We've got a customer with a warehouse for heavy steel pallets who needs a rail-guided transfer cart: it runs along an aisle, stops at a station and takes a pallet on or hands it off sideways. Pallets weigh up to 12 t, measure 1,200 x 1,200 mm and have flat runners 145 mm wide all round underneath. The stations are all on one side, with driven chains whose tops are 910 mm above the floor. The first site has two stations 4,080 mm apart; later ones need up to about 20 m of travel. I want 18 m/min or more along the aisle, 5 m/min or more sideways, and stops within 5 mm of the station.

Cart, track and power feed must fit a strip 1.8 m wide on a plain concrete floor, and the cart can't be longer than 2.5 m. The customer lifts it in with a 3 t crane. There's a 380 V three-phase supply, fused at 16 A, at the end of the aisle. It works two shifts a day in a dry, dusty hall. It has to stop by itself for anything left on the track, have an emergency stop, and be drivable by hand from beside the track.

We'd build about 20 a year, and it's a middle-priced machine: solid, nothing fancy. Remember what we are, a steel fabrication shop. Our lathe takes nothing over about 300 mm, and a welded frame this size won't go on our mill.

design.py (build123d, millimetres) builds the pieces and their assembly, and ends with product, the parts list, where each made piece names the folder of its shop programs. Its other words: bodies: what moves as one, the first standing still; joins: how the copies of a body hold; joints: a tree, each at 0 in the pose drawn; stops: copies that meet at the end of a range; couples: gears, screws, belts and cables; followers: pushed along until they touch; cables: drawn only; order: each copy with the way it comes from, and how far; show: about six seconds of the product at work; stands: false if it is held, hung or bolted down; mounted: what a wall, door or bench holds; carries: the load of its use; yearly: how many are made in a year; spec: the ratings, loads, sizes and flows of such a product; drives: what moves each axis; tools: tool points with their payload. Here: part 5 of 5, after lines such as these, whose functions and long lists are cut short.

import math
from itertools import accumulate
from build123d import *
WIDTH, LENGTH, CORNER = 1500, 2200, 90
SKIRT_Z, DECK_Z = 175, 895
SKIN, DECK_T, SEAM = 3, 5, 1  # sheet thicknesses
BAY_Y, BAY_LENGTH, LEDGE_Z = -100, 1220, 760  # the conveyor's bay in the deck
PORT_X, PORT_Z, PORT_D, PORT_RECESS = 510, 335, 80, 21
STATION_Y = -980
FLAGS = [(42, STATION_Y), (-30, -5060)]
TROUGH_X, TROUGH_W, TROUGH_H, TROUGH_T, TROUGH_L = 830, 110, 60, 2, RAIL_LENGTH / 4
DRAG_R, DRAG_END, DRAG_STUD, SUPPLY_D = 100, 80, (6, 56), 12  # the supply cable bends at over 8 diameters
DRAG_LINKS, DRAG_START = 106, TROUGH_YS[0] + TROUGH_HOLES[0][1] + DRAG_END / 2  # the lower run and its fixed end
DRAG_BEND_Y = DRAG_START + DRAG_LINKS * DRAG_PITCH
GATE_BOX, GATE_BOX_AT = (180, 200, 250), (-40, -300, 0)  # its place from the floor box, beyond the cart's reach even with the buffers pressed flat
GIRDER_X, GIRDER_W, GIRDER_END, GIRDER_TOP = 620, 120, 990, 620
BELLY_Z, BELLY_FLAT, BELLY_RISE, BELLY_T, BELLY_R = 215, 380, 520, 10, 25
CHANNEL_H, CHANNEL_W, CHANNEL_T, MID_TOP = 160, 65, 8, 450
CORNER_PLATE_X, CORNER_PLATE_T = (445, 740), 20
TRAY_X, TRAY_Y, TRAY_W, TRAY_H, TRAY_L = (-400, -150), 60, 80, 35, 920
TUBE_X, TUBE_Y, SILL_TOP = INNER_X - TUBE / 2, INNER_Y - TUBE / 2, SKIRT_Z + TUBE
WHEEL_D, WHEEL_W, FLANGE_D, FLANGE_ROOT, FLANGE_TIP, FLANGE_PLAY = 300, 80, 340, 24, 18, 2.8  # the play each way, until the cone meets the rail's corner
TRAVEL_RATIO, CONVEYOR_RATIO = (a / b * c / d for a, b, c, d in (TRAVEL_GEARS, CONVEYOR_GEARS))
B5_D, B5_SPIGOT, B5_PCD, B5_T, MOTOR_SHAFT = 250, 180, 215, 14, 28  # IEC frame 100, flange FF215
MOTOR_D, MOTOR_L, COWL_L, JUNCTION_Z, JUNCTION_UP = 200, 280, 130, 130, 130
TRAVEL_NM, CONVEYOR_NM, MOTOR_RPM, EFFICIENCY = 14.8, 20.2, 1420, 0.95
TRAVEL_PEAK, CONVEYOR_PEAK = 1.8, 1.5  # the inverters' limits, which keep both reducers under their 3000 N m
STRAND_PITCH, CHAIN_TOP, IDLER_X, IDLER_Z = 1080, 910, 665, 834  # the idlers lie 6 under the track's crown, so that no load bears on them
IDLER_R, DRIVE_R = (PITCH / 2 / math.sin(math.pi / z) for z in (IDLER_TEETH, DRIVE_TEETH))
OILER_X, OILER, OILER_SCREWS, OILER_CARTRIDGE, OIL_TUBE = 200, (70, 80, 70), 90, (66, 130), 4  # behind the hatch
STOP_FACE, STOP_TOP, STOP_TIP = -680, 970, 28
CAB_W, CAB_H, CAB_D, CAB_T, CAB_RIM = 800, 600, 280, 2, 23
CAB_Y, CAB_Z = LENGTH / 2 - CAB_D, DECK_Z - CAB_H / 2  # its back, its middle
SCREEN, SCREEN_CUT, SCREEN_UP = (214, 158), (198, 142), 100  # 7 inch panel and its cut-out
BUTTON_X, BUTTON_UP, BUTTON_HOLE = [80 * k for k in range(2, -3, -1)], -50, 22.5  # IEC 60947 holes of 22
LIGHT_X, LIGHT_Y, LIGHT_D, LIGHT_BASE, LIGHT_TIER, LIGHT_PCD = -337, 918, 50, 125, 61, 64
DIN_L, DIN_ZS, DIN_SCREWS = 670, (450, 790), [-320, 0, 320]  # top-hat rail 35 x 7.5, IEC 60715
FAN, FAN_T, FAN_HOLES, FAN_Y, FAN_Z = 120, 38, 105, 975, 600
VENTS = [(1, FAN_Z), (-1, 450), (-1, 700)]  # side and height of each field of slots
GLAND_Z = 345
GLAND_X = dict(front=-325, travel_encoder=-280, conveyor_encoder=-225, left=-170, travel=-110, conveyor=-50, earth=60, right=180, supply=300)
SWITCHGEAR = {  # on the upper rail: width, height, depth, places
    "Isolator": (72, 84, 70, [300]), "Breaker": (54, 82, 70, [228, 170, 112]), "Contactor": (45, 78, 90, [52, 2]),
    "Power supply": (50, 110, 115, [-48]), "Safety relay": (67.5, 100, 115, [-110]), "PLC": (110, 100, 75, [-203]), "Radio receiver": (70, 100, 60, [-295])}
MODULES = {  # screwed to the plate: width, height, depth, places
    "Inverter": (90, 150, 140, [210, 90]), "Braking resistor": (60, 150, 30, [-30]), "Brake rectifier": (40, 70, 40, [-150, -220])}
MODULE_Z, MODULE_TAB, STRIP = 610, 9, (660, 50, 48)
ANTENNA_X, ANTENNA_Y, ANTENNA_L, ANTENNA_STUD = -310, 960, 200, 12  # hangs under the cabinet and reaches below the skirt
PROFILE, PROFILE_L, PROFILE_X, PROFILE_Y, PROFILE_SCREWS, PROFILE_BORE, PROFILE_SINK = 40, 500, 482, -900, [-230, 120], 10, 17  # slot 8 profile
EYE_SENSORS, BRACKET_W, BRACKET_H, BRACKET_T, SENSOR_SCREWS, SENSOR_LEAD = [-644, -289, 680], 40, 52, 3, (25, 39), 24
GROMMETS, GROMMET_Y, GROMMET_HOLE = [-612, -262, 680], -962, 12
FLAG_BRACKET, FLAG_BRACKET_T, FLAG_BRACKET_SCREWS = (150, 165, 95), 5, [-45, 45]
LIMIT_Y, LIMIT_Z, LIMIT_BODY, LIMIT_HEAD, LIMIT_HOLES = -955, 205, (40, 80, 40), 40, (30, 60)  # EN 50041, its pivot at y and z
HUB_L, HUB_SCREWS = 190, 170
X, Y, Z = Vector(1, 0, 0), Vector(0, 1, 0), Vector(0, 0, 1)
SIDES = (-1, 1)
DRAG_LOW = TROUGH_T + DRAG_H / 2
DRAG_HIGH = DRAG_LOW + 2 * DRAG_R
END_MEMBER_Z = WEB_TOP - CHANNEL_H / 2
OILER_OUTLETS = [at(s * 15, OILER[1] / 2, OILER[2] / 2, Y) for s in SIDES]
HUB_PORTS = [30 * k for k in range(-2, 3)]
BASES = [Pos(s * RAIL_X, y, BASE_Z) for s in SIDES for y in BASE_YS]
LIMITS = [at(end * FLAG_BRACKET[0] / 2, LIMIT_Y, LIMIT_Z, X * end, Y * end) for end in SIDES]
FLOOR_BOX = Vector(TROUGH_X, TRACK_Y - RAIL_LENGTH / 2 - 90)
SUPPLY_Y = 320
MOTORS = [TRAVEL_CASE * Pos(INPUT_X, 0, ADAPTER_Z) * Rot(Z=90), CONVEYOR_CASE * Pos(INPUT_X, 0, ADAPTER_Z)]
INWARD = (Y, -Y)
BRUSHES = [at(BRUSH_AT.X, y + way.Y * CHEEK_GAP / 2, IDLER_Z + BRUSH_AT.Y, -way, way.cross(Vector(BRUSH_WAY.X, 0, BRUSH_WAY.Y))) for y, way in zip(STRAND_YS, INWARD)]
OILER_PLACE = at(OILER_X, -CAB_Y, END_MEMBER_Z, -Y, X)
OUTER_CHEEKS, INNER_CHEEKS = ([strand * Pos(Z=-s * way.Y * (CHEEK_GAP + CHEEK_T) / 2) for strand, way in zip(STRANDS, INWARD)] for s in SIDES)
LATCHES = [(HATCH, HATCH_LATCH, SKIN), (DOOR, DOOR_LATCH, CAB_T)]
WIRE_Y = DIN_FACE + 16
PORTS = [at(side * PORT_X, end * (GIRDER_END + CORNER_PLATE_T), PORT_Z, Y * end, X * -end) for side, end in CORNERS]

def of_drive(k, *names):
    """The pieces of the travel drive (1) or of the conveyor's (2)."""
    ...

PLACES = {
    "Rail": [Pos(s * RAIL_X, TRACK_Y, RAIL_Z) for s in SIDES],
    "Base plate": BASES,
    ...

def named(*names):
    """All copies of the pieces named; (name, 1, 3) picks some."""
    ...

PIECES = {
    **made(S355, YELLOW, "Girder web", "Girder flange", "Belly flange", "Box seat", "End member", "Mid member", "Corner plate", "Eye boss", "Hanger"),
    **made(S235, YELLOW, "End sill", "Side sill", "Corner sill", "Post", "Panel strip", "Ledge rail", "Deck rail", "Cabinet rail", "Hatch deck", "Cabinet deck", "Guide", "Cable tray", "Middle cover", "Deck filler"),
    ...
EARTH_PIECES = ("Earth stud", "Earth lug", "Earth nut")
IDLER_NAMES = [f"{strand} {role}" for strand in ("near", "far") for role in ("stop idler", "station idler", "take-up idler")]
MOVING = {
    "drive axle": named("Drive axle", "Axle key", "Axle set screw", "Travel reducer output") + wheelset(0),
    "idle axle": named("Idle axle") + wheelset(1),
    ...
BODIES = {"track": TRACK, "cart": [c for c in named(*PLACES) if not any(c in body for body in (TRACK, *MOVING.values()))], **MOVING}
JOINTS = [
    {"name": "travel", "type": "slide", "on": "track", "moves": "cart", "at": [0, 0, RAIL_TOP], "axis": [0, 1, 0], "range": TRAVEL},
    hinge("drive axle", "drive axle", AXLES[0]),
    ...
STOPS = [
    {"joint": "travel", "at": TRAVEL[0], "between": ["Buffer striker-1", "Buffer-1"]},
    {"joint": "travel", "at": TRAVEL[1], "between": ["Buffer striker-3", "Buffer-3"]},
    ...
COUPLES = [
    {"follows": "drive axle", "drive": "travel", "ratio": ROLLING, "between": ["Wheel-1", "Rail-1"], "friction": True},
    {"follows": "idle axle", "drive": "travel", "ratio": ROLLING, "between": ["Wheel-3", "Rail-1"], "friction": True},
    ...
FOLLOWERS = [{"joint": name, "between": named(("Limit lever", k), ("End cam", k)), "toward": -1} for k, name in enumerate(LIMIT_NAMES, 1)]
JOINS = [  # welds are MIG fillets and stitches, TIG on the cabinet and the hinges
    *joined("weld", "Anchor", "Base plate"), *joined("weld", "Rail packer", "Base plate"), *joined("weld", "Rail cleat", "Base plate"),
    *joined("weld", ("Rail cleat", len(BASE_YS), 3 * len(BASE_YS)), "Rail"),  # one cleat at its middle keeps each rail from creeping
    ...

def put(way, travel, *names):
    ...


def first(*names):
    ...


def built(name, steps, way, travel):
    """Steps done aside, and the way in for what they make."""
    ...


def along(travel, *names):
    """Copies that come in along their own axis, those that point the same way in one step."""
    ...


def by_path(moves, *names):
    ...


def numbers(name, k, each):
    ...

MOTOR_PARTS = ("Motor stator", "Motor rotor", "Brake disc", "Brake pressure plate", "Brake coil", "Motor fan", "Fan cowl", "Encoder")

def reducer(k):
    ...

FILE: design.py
def gearmotor(k):
    back = MOTORS[k - 1].z_axis.direction
    return [first(*reducer(k)), *along(80, ("Torque bush", k), ("Torque bush tube", k)), put(back, 80, *of_drive(k, *MOTOR_PARTS)), *along(60, ("Input set screw", k)),
            *[by_path([back * 32, (PLACES["Motor bolt"][n - 1].position - MOTORS[k - 1].position - back * B5_T) * 1.5], ("Motor bolt", n)) for n in numbers("Motor bolt", k, 4)[1:]]]


def wheelset_steps(k):
    two = lambda name: numbers(name, k, 2)
    middle = [put(Z, 30, "Axle key"), *built("travel drive", gearmotor(1), -X, 500), *along(25, "Axle set screw")] if k == 1 else []
    return [first(("Drive axle", "Idle axle")[k - 1]), *middle, put(Z, 30, two("Wheel key")), *along(200, two("Wheel")),
            *along(150, two("Axle box")), *along(110, two("Lip seal")), *along(90, ("Locating ring", 2 * k - 1)),
            *along(90, *map(two, ("Axle bearing outer ring", "Axle bearing inner ring", "Adapter sleeve", "Sleeve nut"))), *along(50, ("Locating ring", 2 * k)),
            *along(50, two("Box cap")), *along(40, numbers("Cap screw", k, 8)), *along(20, two("Grease nipple")), put(Z, 20, two("Box shim"))]


def idler_steps(k):
    bearing = lambda n: [("Idler bearing outer ring", n), ("Idler bearing inner ring", n)]
    return [first(("Idler sprocket", k)), put(-Y, 40, *bearing(2 * k - 1)), put(Y, 50, ("Idler spacer", 3 * k - 1)), put(Y, 40, *bearing(2 * k)), put(-Y, 20, ("Idler spacer", 3 * k - 2)), put(Y, 20, ("Idler spacer", 3 * k))]


def ring_steps(*ks):
    return [*along(-20, ("Pin shim", *ks)), *along(-20, ("Retaining ring", *ks))]


def door_open(moves, *names):
    """What is fitted inside the cabinet while its door stands open."""
    return {**by_path([*moves, Y * 200], *names), "aside": {copy: [0, 500, 0] for copy in MOVING["door"] + named("Door lock spindle")}}


def latch_steps(k, body, spindle, screws):
    return [put(LATCHES[k - 1][0].z_axis.direction, 50, body, spindle), *along(20, screws)]


FRAME_STEPS = [
    first("Girder flange"), put(-Z, 450, "Girder web"), put(-Z, 450, "End member", "Mid member"), put(-Z, 250, "Belly flange"), put(-Z, 250, "Box seat", "Cable clip"),
    put(-Y, 120, "Hanger"), put(Z, 200, "Cable tray"), put(-Y, 100, ("Corner plate", 1, 2)), put(Y, 100, ("Corner plate", 3, 4)), put(Z, 100, "Eye boss"),
    put(-Z, 100, "Corner sill"), put(-Z, 100, "End sill", "Side sill"), put(Z, 700, "Post"), put(Z, 700, "Panel strip"), put(Z, 200, "Ledge rail", "Deck rail"), put(Y, 100, "Cabinet rail"),
    put(Z, 100, "Hatch deck", "Cabinet deck"), put(Z, 100, "Guide"),
]
SHAFT_STEPS = [
    first("Conveyor shaft"), *along(30, "Shaft key"), *built("conveyor drive", gearmotor(2), Y, 950), *along(-180, "Flange unit", "Flange unit ring"), *along(20, "Sprocket key"),
    put(-Y, 120, ("Drive sprocket", 1)), put(Y, 120, ("Drive sprocket", 2)), *along(20, "Sprocket set screw"),
]
CONVEYOR_STEPS = [
    first("Conveyor foot"), put(Z, 400, "Conveyor cheek", "Stop cheek"), put(Z, 200, "Cross tie", "Nose guard"), put(-Z, 120, "Conveyor hanger"), put(-Y, 40, ("Take-up lug", 1, 3)), put(Y, 40, ("Take-up lug", 2, 4)),
    *[step for k, name in enumerate(IDLER_NAMES, 1) for step in built(name, idler_steps(k), Z, 350)], *along(140, "Idler pin"), *ring_steps(1, 2, 3, 4),
    put(-Y, 190, ("Take-up pin", 1)), put(Y, 190, ("Take-up pin", 2)), *along(210, "Take-up screw"), *along(20, "Take-up keeper"), *along(20, "Keeper screw"),
    put(Z, 250, "Oil brush"), *along(40, "Brush screw"), put(Z, 120, "Chain track"), put(Z, 30, "Deck filler"), *along(50, "Track screw"),
    *built("conveyor shaft", SHAFT_STEPS, -Z, 350), *[by_path([way * 70, Z * 500], numbers("Flange unit screw", k, 4)) for k, way in enumerate(INWARD, 1)],
    *along(30, "Shaft set screw"), *along(110, ("Hanger pin", 2)), *ring_steps(6),
    {"put": named("Roller chain"), "in_place": "opened"},
]
SWITCH_PANEL_STEPS = [
    first("Mounting plate"), *along(20, "DIN rail"), *along(20, "DIN rail screw"), put(X, 750, "Terminal strip", *SWITCHGEAR), *along(20, *MODULES), *along(20, "Module screw"),
]


def earth_steps(*ks):
    return [step for name in EARTH_PIECES for step in along(20, (name, *ks))]


DOOR_STEPS = [
    first("Cabinet door"), put(-Y, 30, ("Hinge leaf", 3, 4)), *earth_steps(2), put(-Y, 30, "Door gasket"), *latch_steps(2, "Door lock", "Door lock spindle", "Lock screw"),
    *along(60, "Touch panel", "Touch screen"), put(-Y, 50, "Screen clip"), *along(20, "Screen screw"),
    *along(20, "Legend plate"), *along(30, "Key switch", "Pilot lamp", "Push button", "Stop button"), *along(-30, "Contact block"),
]
CABINET_STEPS = [
    first("Cabinet shell"), put(Z, 650, "Weld boss", ("Door stop", 2), ("Hinge hook", 3, 4)), put(Z, 650, "Short gutter"), put(-Z, 50, ("Long gutter", 1)), put(Z, 50, ("Long gutter", 2)),
    put(Z, 50, "Cabinet roof"), put(-Z, 50, "Cabinet floor"),
    *[by_path([X * 100, Y * 300], (name, 1)) for name in EARTH_PIECES],
    *along(10, "Filter nut"), *along(60, "Air filter"), *along(60, "Cabinet fan"), *along(60, "Fan washer"), *along(60, "Fan screw", "Filter screw", "Roof grommet"),
    *along(30, "Light base", "Green light", "Amber light", "Red light", "Light ring", "Light cap"), *along(20, "Light screw"), by_path([-Z * 30, X * 100, -Z * 100, Y * 300], "Light nut"),
    *along(30, "Gland", "Antenna"), by_path([Y * 60, Z * 60, Y * 300], "Gland nut"), by_path([Z * 100, Y * 300], "Antenna nut"), *built("switch panel", SWITCH_PANEL_STEPS, Y, 300), *along(300, "Plate screw"),
    *[by_path([Z * 115, X * -side * 70, -Z * 50, Y * 300], ("Filter mat", k)) for k, (side, z) in enumerate(VENTS, 1)],
    *built("door", DOOR_STEPS, Y, 150), door_open([Z * 45], ("Hinge pin", 3, 4)), door_open([-Y * 20, X * 100], "Door cam"), door_open([-Y * 20, X * 100], ("Cam screw", 2)),
]
HATCH_STEPS = [
    first("Hatch panel"), put(Y, 50, ("Hinge hook", 1, 2), ("Door stop", 1)), *built("hatch", [first("Hatch"), put(Y, 30, ("Hinge leaf", 1, 2))], -Y, 50),
    *along(42, ("Hinge pin", 1)), *along(42, ("Hinge pin", 2)), *latch_steps(1, "Hatch latch", "Hatch latch spindle", "Latch screw"),
    *along(-20, "Hatch cam"), *along(20, ("Cam screw", 1)),
]
PROFILE_STEPS = [
    put(Z, 50, "Sensor profile"), *along(50, "Profile screw"), put(-X, 520, ("Slot nut", 1, 2)), put(X, 100, ("Slot nut", 3)), *along(30, "Sensor bracket"), *along(60, "Bracket screw"),
    put(Y, 30, "Load sensor"), *along(20, "Sensor screw"), *along(20, "Grommet", "Profile cap"),
]


def port_steps(k):
    out = PORTS[k - 1].z_axis.direction
    return built(f"port {k}", [first(("Port insert", k)), put(-out, 70, ("Obstacle sensor", k))], out, 150)


def buffer_steps(k):
    """The stands and the switch cam at one end of the track."""
    two = lambda name: numbers(name, k, 2)
    cam = [first(("End cam", k)), put(X * SIDES[k - 1], 30, two("Cam foot")), *along(20, two("End cam washer")), *along(30, two("End cam screw"))]
    return [*built(f"buffer stands {k}", [first(two("Buffer foot")), put(Z, 30, two("Buffer post"))], Z, 200), *along(200, numbers("Stand stud", k, 8)), *along(200, numbers("Stand nut", k, 8)),
            *along(40, two("Buffer")), *built(f"end cam {k}", cam, Y * SIDES[k - 1], 2500)]


CART_STEPS = [
    *FRAME_STEPS, put(-Z, 280, "Rail claw"),
    *[by_path([-Y * end * 100, -Z * 300], numbers(name, k, 4)) for name in ("Claw washer", "Claw screw") for k, end in enumerate(SIDES, 1)], *along(40, "Claw dowel"),
    put(-Z, 120, "Buffer striker"), *along(100, "Striker screw"), *[step for k in range(1, 5) for step in port_steps(k)],
    *[by_path([-Y * end * 70, -Z * 400], numbers("Insert screw", k, 4)) for k, end in enumerate(SIDES, 1)],
    put(Y, 100, "Flag bracket"), *along(20, "Flag bracket screw"), *along(80, "Flag sensor"), *along(80, "Sensor nut"), *along(30, "Limit switch", "Limit lever"), *along(50, "Limit screw"),
    *[by_path([-Y * 110, -Z * 500], (name, 3)) for name in EARTH_PIECES], *along(40, "Sensor hub", "Chain oiler"), *along(40, "Hub screw", "Oiler screw"),
    {"group": "cabinet", "steps": CABINET_STEPS}, {"put": ["@cabinet"], "path": [[0, 40, 0], [0, 0, 250], [0, 350, 0]]}, by_path([-Y * 110, -Z * 500], "Cabinet bolt"),
    *built("drive wheelset", wheelset_steps(1), -Z, 350), *built("idle wheelset", wheelset_steps(2), -Z, 350), *along(250, "Box washer"), *along(250, "Box bolt"), *along(-250, "Box dowel"),
    *along(110, ("Hanger pin", 1)), *ring_steps(5),
    *along(300, "Foot dowel"), *along(300, "Foot shim"), *built("conveyor", CONVEYOR_STEPS, Z, 550), *along(300, "Foot bolt"),
    *built("hatch panel", HATCH_STEPS, -Y, 450), put(Y, 650, "Right corner panel", "Left corner panel", "Apron"), put(-X, 60, ("Side panel", 1)), put(X, 60, ("Side panel", 2)),
    *along(20, "Skirt screw", "Panel screw"), put(Z, 250, "Middle cover"), *along(20, "Cover screw"), *PROFILE_STEPS, *along(40, "Eye bolt"),
    *built("tow arm", [first("Tow arm"), put(X, 20, "Drag chain loop"), *along(20, "Drag chain screw")], -Z, 100), *along(20, "Tow arm screw"),
]
ORDER = [  # the cart rolls on at the far end, so that its claws run in under the rails' heads
    first("Anchor", "Rail packer", "Flag plate", "Trough", "Floor box", "Gate box"), *along(30, "Base plate"), *along(30, "Rail"),
    put(X, 30, ("Rail cleat", *range(1, 2 * len(BASES), 2))), put(-X, 30, ("Rail cleat", *range(2, 2 * len(BASES) + 1, 2))),
    *earth_steps(4, 5), *along(20, "Flag nut"), *along(40, "Flag pin"), *along(80, "Drag chain stud"), put(Z, 80, "Drag chain run"), *along(30, "Drag chain nut"),
    *buffer_steps(1), *built("cart", CART_STEPS, Y, 2800), *buffer_steps(2),
    put(Z, 120, "Handset", "Handset knob", "Wrist strap", "Flat bar", "Batten", "Board"),
]


# ---------------------------------------------------------------- electrics
# Supply, 380 V three-phase: the gate box's two contactors in series > the floor box's 16 A fuses > 4G2.5 in the drag chain > terminals > isolator.
#   Isolator > both contactors in series > breakers 1 and 2 > travel and conveyor inverter (7.2 A, 11 A peak, which also guard
#   the motors against overload) > a screened 4G1.5 + 2 x 1 cable to each motor (5 A and 6.6 A); its pair feeds the 170 V 0.3 A brake coil
#   from that breaker's rectifier, whose relay the inverter's run output closes. The braking resistor hangs on the travel inverter.
# Control, 24 V 5 A from the power supply, behind the isolator and breaker 3: PLC, touch panel, radio receiver, safety relay, stack light, fan, oiler, sensors.
#   Motor encoders > the PLC's two counters; the travel encoder also > the safety relay's speed and direction monitor. The antenna's coaxial lead > radio receiver.
#   Front obstacle sensors, limit switches, flag and load sensors, oiler > keyed M12 sockets of the hub > one loom, each on cores of its own > terminals.
#   Rear obstacle sensors > terminals. Flag and load sensors > PLC. The door's buttons and lamp are wired at their contact blocks.
#   The PLC counts the way from the last flag, slows to 20 mm/s 150 ahead of the taught station, and stops within 1 mm at its flag.
#   The conveyor runs only while the cart stands at a station's flag; on each run the PLC has the oiler feed both brushes through their 4 mm tubes.
# Emergency stop: stop button and handset > safety relay, two channels each > a lead to each contactor's coil, with its return to the terminals,
#   and to both inverters' safe torque off; the rectifiers lie behind the contactors, so both brakes fall in.
#   A black button on the door resets it, or the handset from beside the track. Neither starts a move, and no sensor holds this circuit open.
# Travel stop: obstacle sensors and limit switches > safety relay, two channels each > the travel inverter's safe torque off and its brake rectifier's relay.
#   The conveyor and the contactors stay on. The relay heeds only the two sensors and the switch that face the way in which the cart is sent or moves,
#   and no sensor while it stands; a move against the way that was asked for stops it too.
#   It switches the fields by the measured speed: 0.6 m over 25 mm/s, as the loaded cart stops in 0.38 m, and 0.2 m under that.
#   The nearest buffer is 0.71 m ahead where the cart has slowed and 0.56 m at the station, so it is in neither field.
#   The cart goes on by itself, after the buzzer, once the field has been clear for 3 s.
#   A limit switch bars only its own way: the handset creeps the cart back off it, from beside the track. The key only chooses automatic, hand or off.
# Gate stop: every gate's locking switch, two channels in series > the gate box's relay > its two contactors. With the supply gone, both inverters' safe torque off
#   and both brakes fall in. The lock frees the gate 3 s later, as the loaded cart takes about 2 s to stop; a handle inside the fence opens it at any time.
#   The safety relay wants its reset whenever its power returns, and the PLC then allows only hand drive until the cart has met a flag.
# Earth: the supply's fourth core, which the gate box doesn't switch > earth terminals > rail and plate; straps to studs on the cabinet shell, its door and the frame;
#   the motors' fourth cores; the floor box's earth bar > a stud under each rail.
def run(d, points, body="cart", bend=3.4):
    """Straight runs between corners, each corner rounded to some diameters."""
    path = [Vector(p) for p in points]
    ways = [(b - a).normalized() for a, b in zip(path, path[1:])]
    through = [(path[0], ways[0])]
    for corner, before, after in zip(path[1:], ways, ways[1:]):
        back = bend * d * math.tan(math.radians(before.get_angle(after)) / 2)
        through += [(corner - before * back, before), (corner + after * back, after)]
    return [[body, list(point), list(way)] for point, way in [*through, (path[-1], ways[-1])]]


def cable(d, finish, points, body="cart"):
    return {"d": d, "finish": finish, "through": run(d, points, body)}


POWER, SIGNAL, WIRE, CONTROL, EARTH, OIL = "#e06a10 plastic", "black rubber", "#33281f plastic", "#2456b0 plastic", "#7fb52a plastic", "#d8cf9a plastic"
STRIP_LOW, STRIP_HIGH = (DIN_ZS[0] + s * STRIP[1] / 2 for s in SIDES)


def into_cabinet(name):
    x = GLAND_X[name]
    return [(x, WIRE_Y + 6, GLAND_Z), (x, WIRE_Y + 6, STRIP_LOW)]


def by_tray(name, x, start, d):
    z = MID_TOP + SKIN + d / 2 + 1
    return [(x, start, z), (x, TRAY_Y + TRAY_L / 2 + 50, z), (GLAND_X[name], 700, GLAND_Z), *into_cabinet(name)]


def terminal(name, k, edge, dx=0, dy=0):
    """A terminal on the upper (1) or lower (-1) face of a unit in the cabinet."""
    (width, height, depth, xs), z = (SWITCHGEAR[name], DIN_ZS[1]) if name in SWITCHGEAR else (MODULES[name], MODULE_Z)
    return (xs[k - 1] + dx, WIRE_Y + dy, z + edge * height / 2)


def jumper(a, b, level, finish=WIRE, d=5):
    """From one terminal up or down to a level, across, and on to the other."""
    return cable(d, finish, [a, b] if a[0] == b[0] else [a, (*a[:2], level), (*b[:2], level), b])


def to_strip(name, k, dx=0, finish=WIRE, dy=0):
    start = terminal(name, k, -1, dx, dy)
    return jumper(start, (*start[:2], STRIP_HIGH), 0, finish)


def to_hub(k, row, lane):
    x, z = HUB_PORTS[k], END_MEMBER_Z + 14 * row
    return [(x, lane, z), (x, -CAB_Y - 34, z)]


MOTOR_GLANDS = [(motor * Pos(JUNCTION_UP, -72, JUNCTION_Z)).position for motor in MOTORS]
ENCODER_PLUGS = [(motor * Pos(45, 0, MOTOR_L + COWL_L + 28)).position for motor in MOTORS]
PROBE_TAIL, LEAD_Z = GIRDER_END + CORNER_PLATE_T - 36, DECK_Z + PROFILE + SENSOR_LEAD
BUTTON_BACK, BUTTON_Z = LENGTH / 2 - CAB_T - 31, CAB_Z + BUTTON_UP
CLIPPED_Z = BELLY_Z - BELLY_T - 6.5
LIMIT_GLANDS = [(place * Pos(0, LIMIT_BODY[1] + LIMIT_HEAD / 2 + 20, LIMIT_BODY[2] / 2)).position for place in LIMITS]
OILER_PLUG = (OILER_PLACE * Pos(-OILER[0] / 2 - 12, -25, OILER[2] / 2)).position
OIL_OUTLETS, OIL_PORTS, OIL_Y = [(OILER_PLACE * outlet * Pos(Z=12)).position for outlet in OILER_OUTLETS], [brush.position for brush in BRUSHES], -525
OIL_WAYS = [[(OIL_PORTS[0].X, OIL_Y, OIL_PORTS[0].Z)], [(545, OIL_Y, OIL_PORTS[1].Z + 20), (545, 280, OIL_PORTS[1].Z + 20), OIL_PORTS[1] - Y * 50]]
LUG_ENDS = [(lug * Pos(0, -19, 3)).position for lug in PLACES["Earth lug"]]
CABLES = [
    {"d": SUPPLY_D, "finish": SIGNAL, "through": [
        *run(SUPPLY_D, [FLOOR_BOX + (0, 85, DRAG_LOW), (TROUGH_X, DRAG_START, DRAG_LOW)], "track"),
        ["cart", [TROUGH_X, DRAG_BEND_Y, DRAG_LOW], [0, 1, 0]], ["cart", [TROUGH_X, DRAG_BEND_Y + DRAG_R, DRAG_LOW + DRAG_R], [0, 0, 1]],
        *run(SUPPLY_D, [(TROUGH_X, DRAG_BEND_Y, DRAG_HIGH), (TROUGH_X, SUPPLY_Y, DRAG_HIGH), (775, SUPPLY_Y, SKIRT_Z - 15), (692, SUPPLY_Y, SKIRT_Z - 15), (652, SUPPLY_Y, CLIPPED_Z),
                        (440, SUPPLY_Y, CLIPPED_Z), (440, SUPPLY_Y, GLAND_Z), (GLAND_X["supply"], 560, GLAND_Z), *into_cabinet("supply")])]},
    cable(SUPPLY_D, SIGNAL, [FLOOR_BOX + (0, GATE_BOX_AT[1] + GATE_BOX[1] / 2 + 25, DRAG_LOW), FLOOR_BOX + (0, -85, DRAG_LOW)], "track"),
    cable(12, POWER, [MOTOR_GLANDS[0], MOTOR_GLANDS[0] + Y * 60, MOTOR_GLANDS[0] + (0, 60, 125), (TRAY_X[1] - 15, -220, 520), *by_tray("travel", TRAY_X[1] - 15, -80, 12)]),
    cable(12, POWER, [MOTOR_GLANDS[1], MOTOR_GLANDS[1] + Z * 60, (TRAY_X[1] + 15, MOTOR_GLANDS[1].Y, MOTOR_GLANDS[1].Z + 60), *by_tray("conveyor", TRAY_X[1] + 15, 60, 12)]),
    cable(7, SIGNAL, [ENCODER_PLUGS[0], ENCODER_PLUGS[0] + Z * 190, (TRAY_X[0], ENCODER_PLUGS[0].Y, ENCODER_PLUGS[0].Z + 190), *by_tray("travel_encoder", TRAY_X[0], -300, 7)]),
    cable(7, SIGNAL, [ENCODER_PLUGS[1], (TRAY_X[0] + 20, *tuple(ENCODER_PLUGS[1])[1:]), *by_tray("conveyor_encoder", TRAY_X[0] + 20, -200, 7)]),
    cable(10, SIGNAL, [(-HUB_L / 2, -CAB_Y - 11, END_MEMBER_Z), (TRAY_X[0] - 20, -CAB_Y - 11, END_MEMBER_Z), (TRAY_X[0] - 20, -CAB_Y - 11, 415), (TRAY_X[0] - 20, -620, 415), *by_tray("front", TRAY_X[0] - 20, -460, 10)]),
    *[cable(6, SIGNAL, [(s * PORT_X, PROBE_TAIL, PORT_Z), (s * PORT_X, 930, PORT_Z), (s * 432, 900, 400), (s * 432, 745, 400), (GLAND_X[name], 745, 400), (GLAND_X[name], 745, GLAND_Z), *into_cabinet(name)]) for s, name in zip(SIDES, ("left", "right"))],
    *[cable(5, SIGNAL, [(s * PORT_X, -PROBE_TAIL, PORT_Z), (s * PORT_X, -925, PORT_Z), (s * PORT_X, -925, END_MEMBER_Z + 14), *to_hub(k, 1, -925)]) for s, k in zip(SIDES, (0, 4))],
    *[cable(5, SIGNAL, [gland, (gland.X, LIMIT_Y, 420), *to_hub(k, -1, -900)]) for gland, k in zip(LIMIT_GLANDS, (0, 4))],
    cable(5, SIGNAL, [OILER_PLUG, OILER_PLUG - X * 30, (HUB_PORTS[-1], -900, 470), (HUB_PORTS[2], -900, 470), *to_hub(2, -1, -900)]),
    *[cable(OIL_TUBE, OIL, [outlet, (outlet.X, outlet.Y, z), (lane, -780, z), (lane, OIL_Y, z), (lane, OIL_Y, port.Z + up), *rest, port])
      for outlet, port, lane, z, up, rest in zip(OIL_OUTLETS, OIL_PORTS, (110, 100), (622, 628), (0, 20), OIL_WAYS)],
    *[cable(5, SIGNAL, [(x, STATION_Y, SILL_TOP + FLAG_BRACKET_T + 36), (x, STATION_Y, 420), *to_hub(k, -1, -900)]) for (x, y), k in zip(FLAGS, (3, 1))],
    *[cable(4, SIGNAL, [(x, PROFILE_Y - PROFILE / 2 - 4, LEAD_Z), (x, -945, LEAD_Z), (hole, GROMMET_Y, DECK_Z + 22), (hole, GROMMET_Y, 760), (HUB_PORTS[k], -900, 640), *to_hub(k, 1, -900)]) for x, hole, k in zip(EYE_SENSORS, GROMMETS, (1, 2, 3))],
    to_strip("Isolator", 1), to_strip("Inverter", 1, 25), to_strip("Inverter", 2, 25), to_strip("Brake rectifier", 1, 13), to_strip("Brake rectifier", 2, 13),
    to_strip("Safety relay", 1, 0, CONTROL), to_strip("PLC", 1, 18, CONTROL), to_strip("Radio receiver", 1, 15, CONTROL),
    jumper(terminal("Isolator", 1, 1, 12), terminal("Contactor", 1, 1), 874), jumper(terminal("Isolator", 1, 1, -12), terminal("Breaker", 3, 1), 867),
    jumper(terminal("Contactor", 1, -1), terminal("Contactor", 2, -1), 728), jumper(terminal("Contactor", 2, 1), terminal("Breaker", 2, 1, -12), 858), jumper(terminal("Breaker", 2, 1, 10), terminal("Breaker", 1, 1), 855),
    jumper(terminal("Breaker", 1, -1), terminal("Inverter", 1, 1, 18), 0), jumper(terminal("Breaker", 2, -1), terminal("Inverter", 2, 1, -25), 710),
    jumper(terminal("Breaker", 1, -1, -15), terminal("Brake rectifier", 1, 1, 13), 716), jumper(terminal("Breaker", 2, -1, -15), terminal("Brake rectifier", 2, 1, 13), 728),
    jumper(terminal("Breaker", 3, -1), terminal("Power supply", 1, -1), 704), jumper(terminal("Inverter", 1, -1, -25), terminal("Braking resistor", 1, -1, 18), 500),
    jumper(terminal("Power supply", 1, 1), terminal("Safety relay", 1, 1, 6), 868, CONTROL), jumper(terminal("Safety relay", 1, 1, -6), terminal("PLC", 1, 1, 30), 864, CONTROL),
    jumper(terminal("PLC", 1, 1, -30), terminal("Radio receiver", 1, 1), 864, CONTROL),
    *[jumper(terminal("Safety relay", 1, 1, dx, 10), terminal("Contactor", k, 1, -15, 10), level, CONTROL) for k, dx, level in ((1, -10, 878), (2, 10, 868))],
    *[jumper(terminal("Safety relay", 1, -1, dx, 20), terminal(name, k, 1, 0, 20), level, CONTROL, 4) for name, k, dx, level in (("Inverter", 1, 25, 722), ("Inverter", 2, 15, 712), ("Brake rectifier", 1, -10, 690))],
    jumper(terminal("Radio receiver", 1, 1, 15, 10), terminal("Safety relay", 1, 1, -25, 10), 874, CONTROL),
    to_strip("Contactor", 1, -15, CONTROL, 10), to_strip("Contactor", 2, 15, CONTROL, 10),
    cable(5, SIGNAL, [(ANTENNA_X, ANTENNA_Y, DECK_Z - CAB_H + ANTENNA_STUD), (ANTENNA_X, ANTENNA_Y, 700), (ANTENNA_X, WIRE_Y, 700), terminal("Radio receiver", 1, -1, -15)]),
    jumper(terminal("PLC", 1, -1, 40), terminal("Inverter", 2, 1, 25), 722, CONTROL, 4), jumper(terminal("Inverter", 2, 1, 35), terminal("Inverter", 1, 1, -35), 700, CONTROL, 4),
    cable(6, CONTROL, [(-318, WIRE_Y, STRIP_HIGH), (-318, WIRE_Y, 600), (LIGHT_X, LIGHT_Y, 700), (LIGHT_X, LIGHT_Y, DECK_Z + 30)]),

    cable(4, EARTH, [(-327, WIRE_Y, STRIP_HIGH), (-327, WIRE_Y, 495), (LUG_ENDS[0].X, WIRE_Y, 495), LUG_ENDS[0]]),
    cable(6, EARTH, [LUG_ENDS[2], LUG_ENDS[2] - Z * 26, (LUG_ENDS[2].X, 730, LUG_ENDS[2].Z - 26), (LUG_ENDS[2].X, 730, GLAND_Z), *into_cabinet("earth")]),
    *[cable(6, EARTH, [FLOOR_BOX + (-68, 20 * s, 14), FLOOR_BOX + (10 * s - 110, 20 * s, 14), FLOOR_BOX + (10 * s - 110, 75 + 10 * s, 14), (end.X, FLOOR_BOX.Y + 75 + 10 * s, 14), end - Y * 40, end], "track")
      for s, end in zip(SIDES, LUG_ENDS[3:])],
    cable(4, CONTROL, [(327, WIRE_Y, STRIP_HIGH), (327, WIRE_Y, 505), (370, 940, 505), (370, 940, FAN_Z - FAN / 2)]),
    *[{"d": d, "finish": finish, "through": [*run(d, [(x, WIRE_Y, STRIP_HIGH), (x, WIRE_Y, 520 - drop), (x, 980, 520 - drop), (x, 980, 400 - drop), (x, 1040, 400 - drop), (x, 1040, 440)]), *run(d, tail, "door")]}
      for d, finish, x, drop, tail in (
          (8, CONTROL, 270, 0, [(270, BUTTON_BACK, 560), (270, BUTTON_BACK, CAB_Z + SCREEN_UP), (SCREEN_CUT[0] / 2 - 0.5, BUTTON_BACK, CAB_Z + SCREEN_UP)]),
          (6, CONTROL, 285, 10, [(285, BUTTON_BACK, 500), (285, BUTTON_BACK, BUTTON_Z), (BUTTON_X[0] + 15, BUTTON_BACK, BUTTON_Z)]),
          (4, EARTH, 318, 20, [(318, BUTTON_BACK, 500), (318, BUTTON_BACK, 525), LUG_ENDS[1] - Z * 26, LUG_ENDS[1]]))],
    *[cable(6, CONTROL, [(a - 15, BUTTON_BACK, BUTTON_Z), (b + 15, BUTTON_BACK, BUTTON_Z)], "door") for a, b in zip(BUTTON_X, BUTTON_X[1:])],
]

PAYLOAD_KG = 12000  # slides on the oiled tracks with 23.5 kN, and the chains pull 28.6
AXLE_NM, SHAFT_NM = TRAVEL_NM * TRAVEL_RATIO * EFFICIENCY, CONVEYOR_NM * CONVEYOR_RATIO * EFFICIENCY
TRACTION_N, CHAIN_PEAK_N = AXLE_NM * 2000 / WHEEL_D, CONVEYOR_PEAK * SHAFT_NM * 500 / DRIVE_R

product = {
    "name": "Rail guided transfer cart 12 t",
    "yearly": 20,
    "pieces": PIECES,
    "bodies": BODIES,
    "joins": JOINS,
    "joints": JOINTS,
    "stops": STOPS,
    "couples": COUPLES,
    "followers": FOLLOWERS,
    "drives": [
        {"joint": "travel", "by": named(*of_drive(1, "Motor stator", "Motor rotor")), "rated": round(TRACTION_N), "peak": round(TRAVEL_PEAK * TRACTION_N),
         "speed": round(MOTOR_RPM / TRAVEL_RATIO * math.pi * WHEEL_D / 60), "brake": True},
        {"joint": "conveyor", "by": named(*of_drive(2, "Motor stator", "Motor rotor")), "rated": round(SHAFT_NM), "peak": round(CONVEYOR_PEAK * SHAFT_NM), "speed": round(MOTOR_RPM / CONVEYOR_RATIO * 6), "brake": True},
    ],
    "tools": [{"on": "Chain track-1", "at": [0, BAY_Y, CHAIN_TOP], "payload_kg": PAYLOAD_KG}],
    "carries": [{"on": named("Chain track"), "newtons": round(9.81 * PAYLOAD_KG)}],
    "cables": CABLES,
    "order": ORDER,
    "show": [{"move": {"conveyor": -1440}, "seconds": 1.5, "steady": True}, {"move": {"travel": -3000}, "seconds": 2}, {"move": {"conveyor": 0}, "seconds": 1.5, "steady": True}, {"move": {"travel": 0}, "seconds": 2}],
    "stands": False,
    "mounted": named("Anchor", "Rail packer", "Buffer foot", "Stand stud", "Drag chain stud", "Flag plate", "Cam foot", "Trough", "Floor box", "Gate box"),
    "spec": {"grams": 2_370_000, "volts": 380, "watts": 5400,
             "loads": [{"on": stop, "newtons": round(CHAIN_PEAK_N), "way": [-1, 0, 0], "at": [STOP_FACE, place.position.Y, STOP_TOP - 30]} for stop, place in zip(named("Stop cheek"), INNER_CHEEKS)]},
}
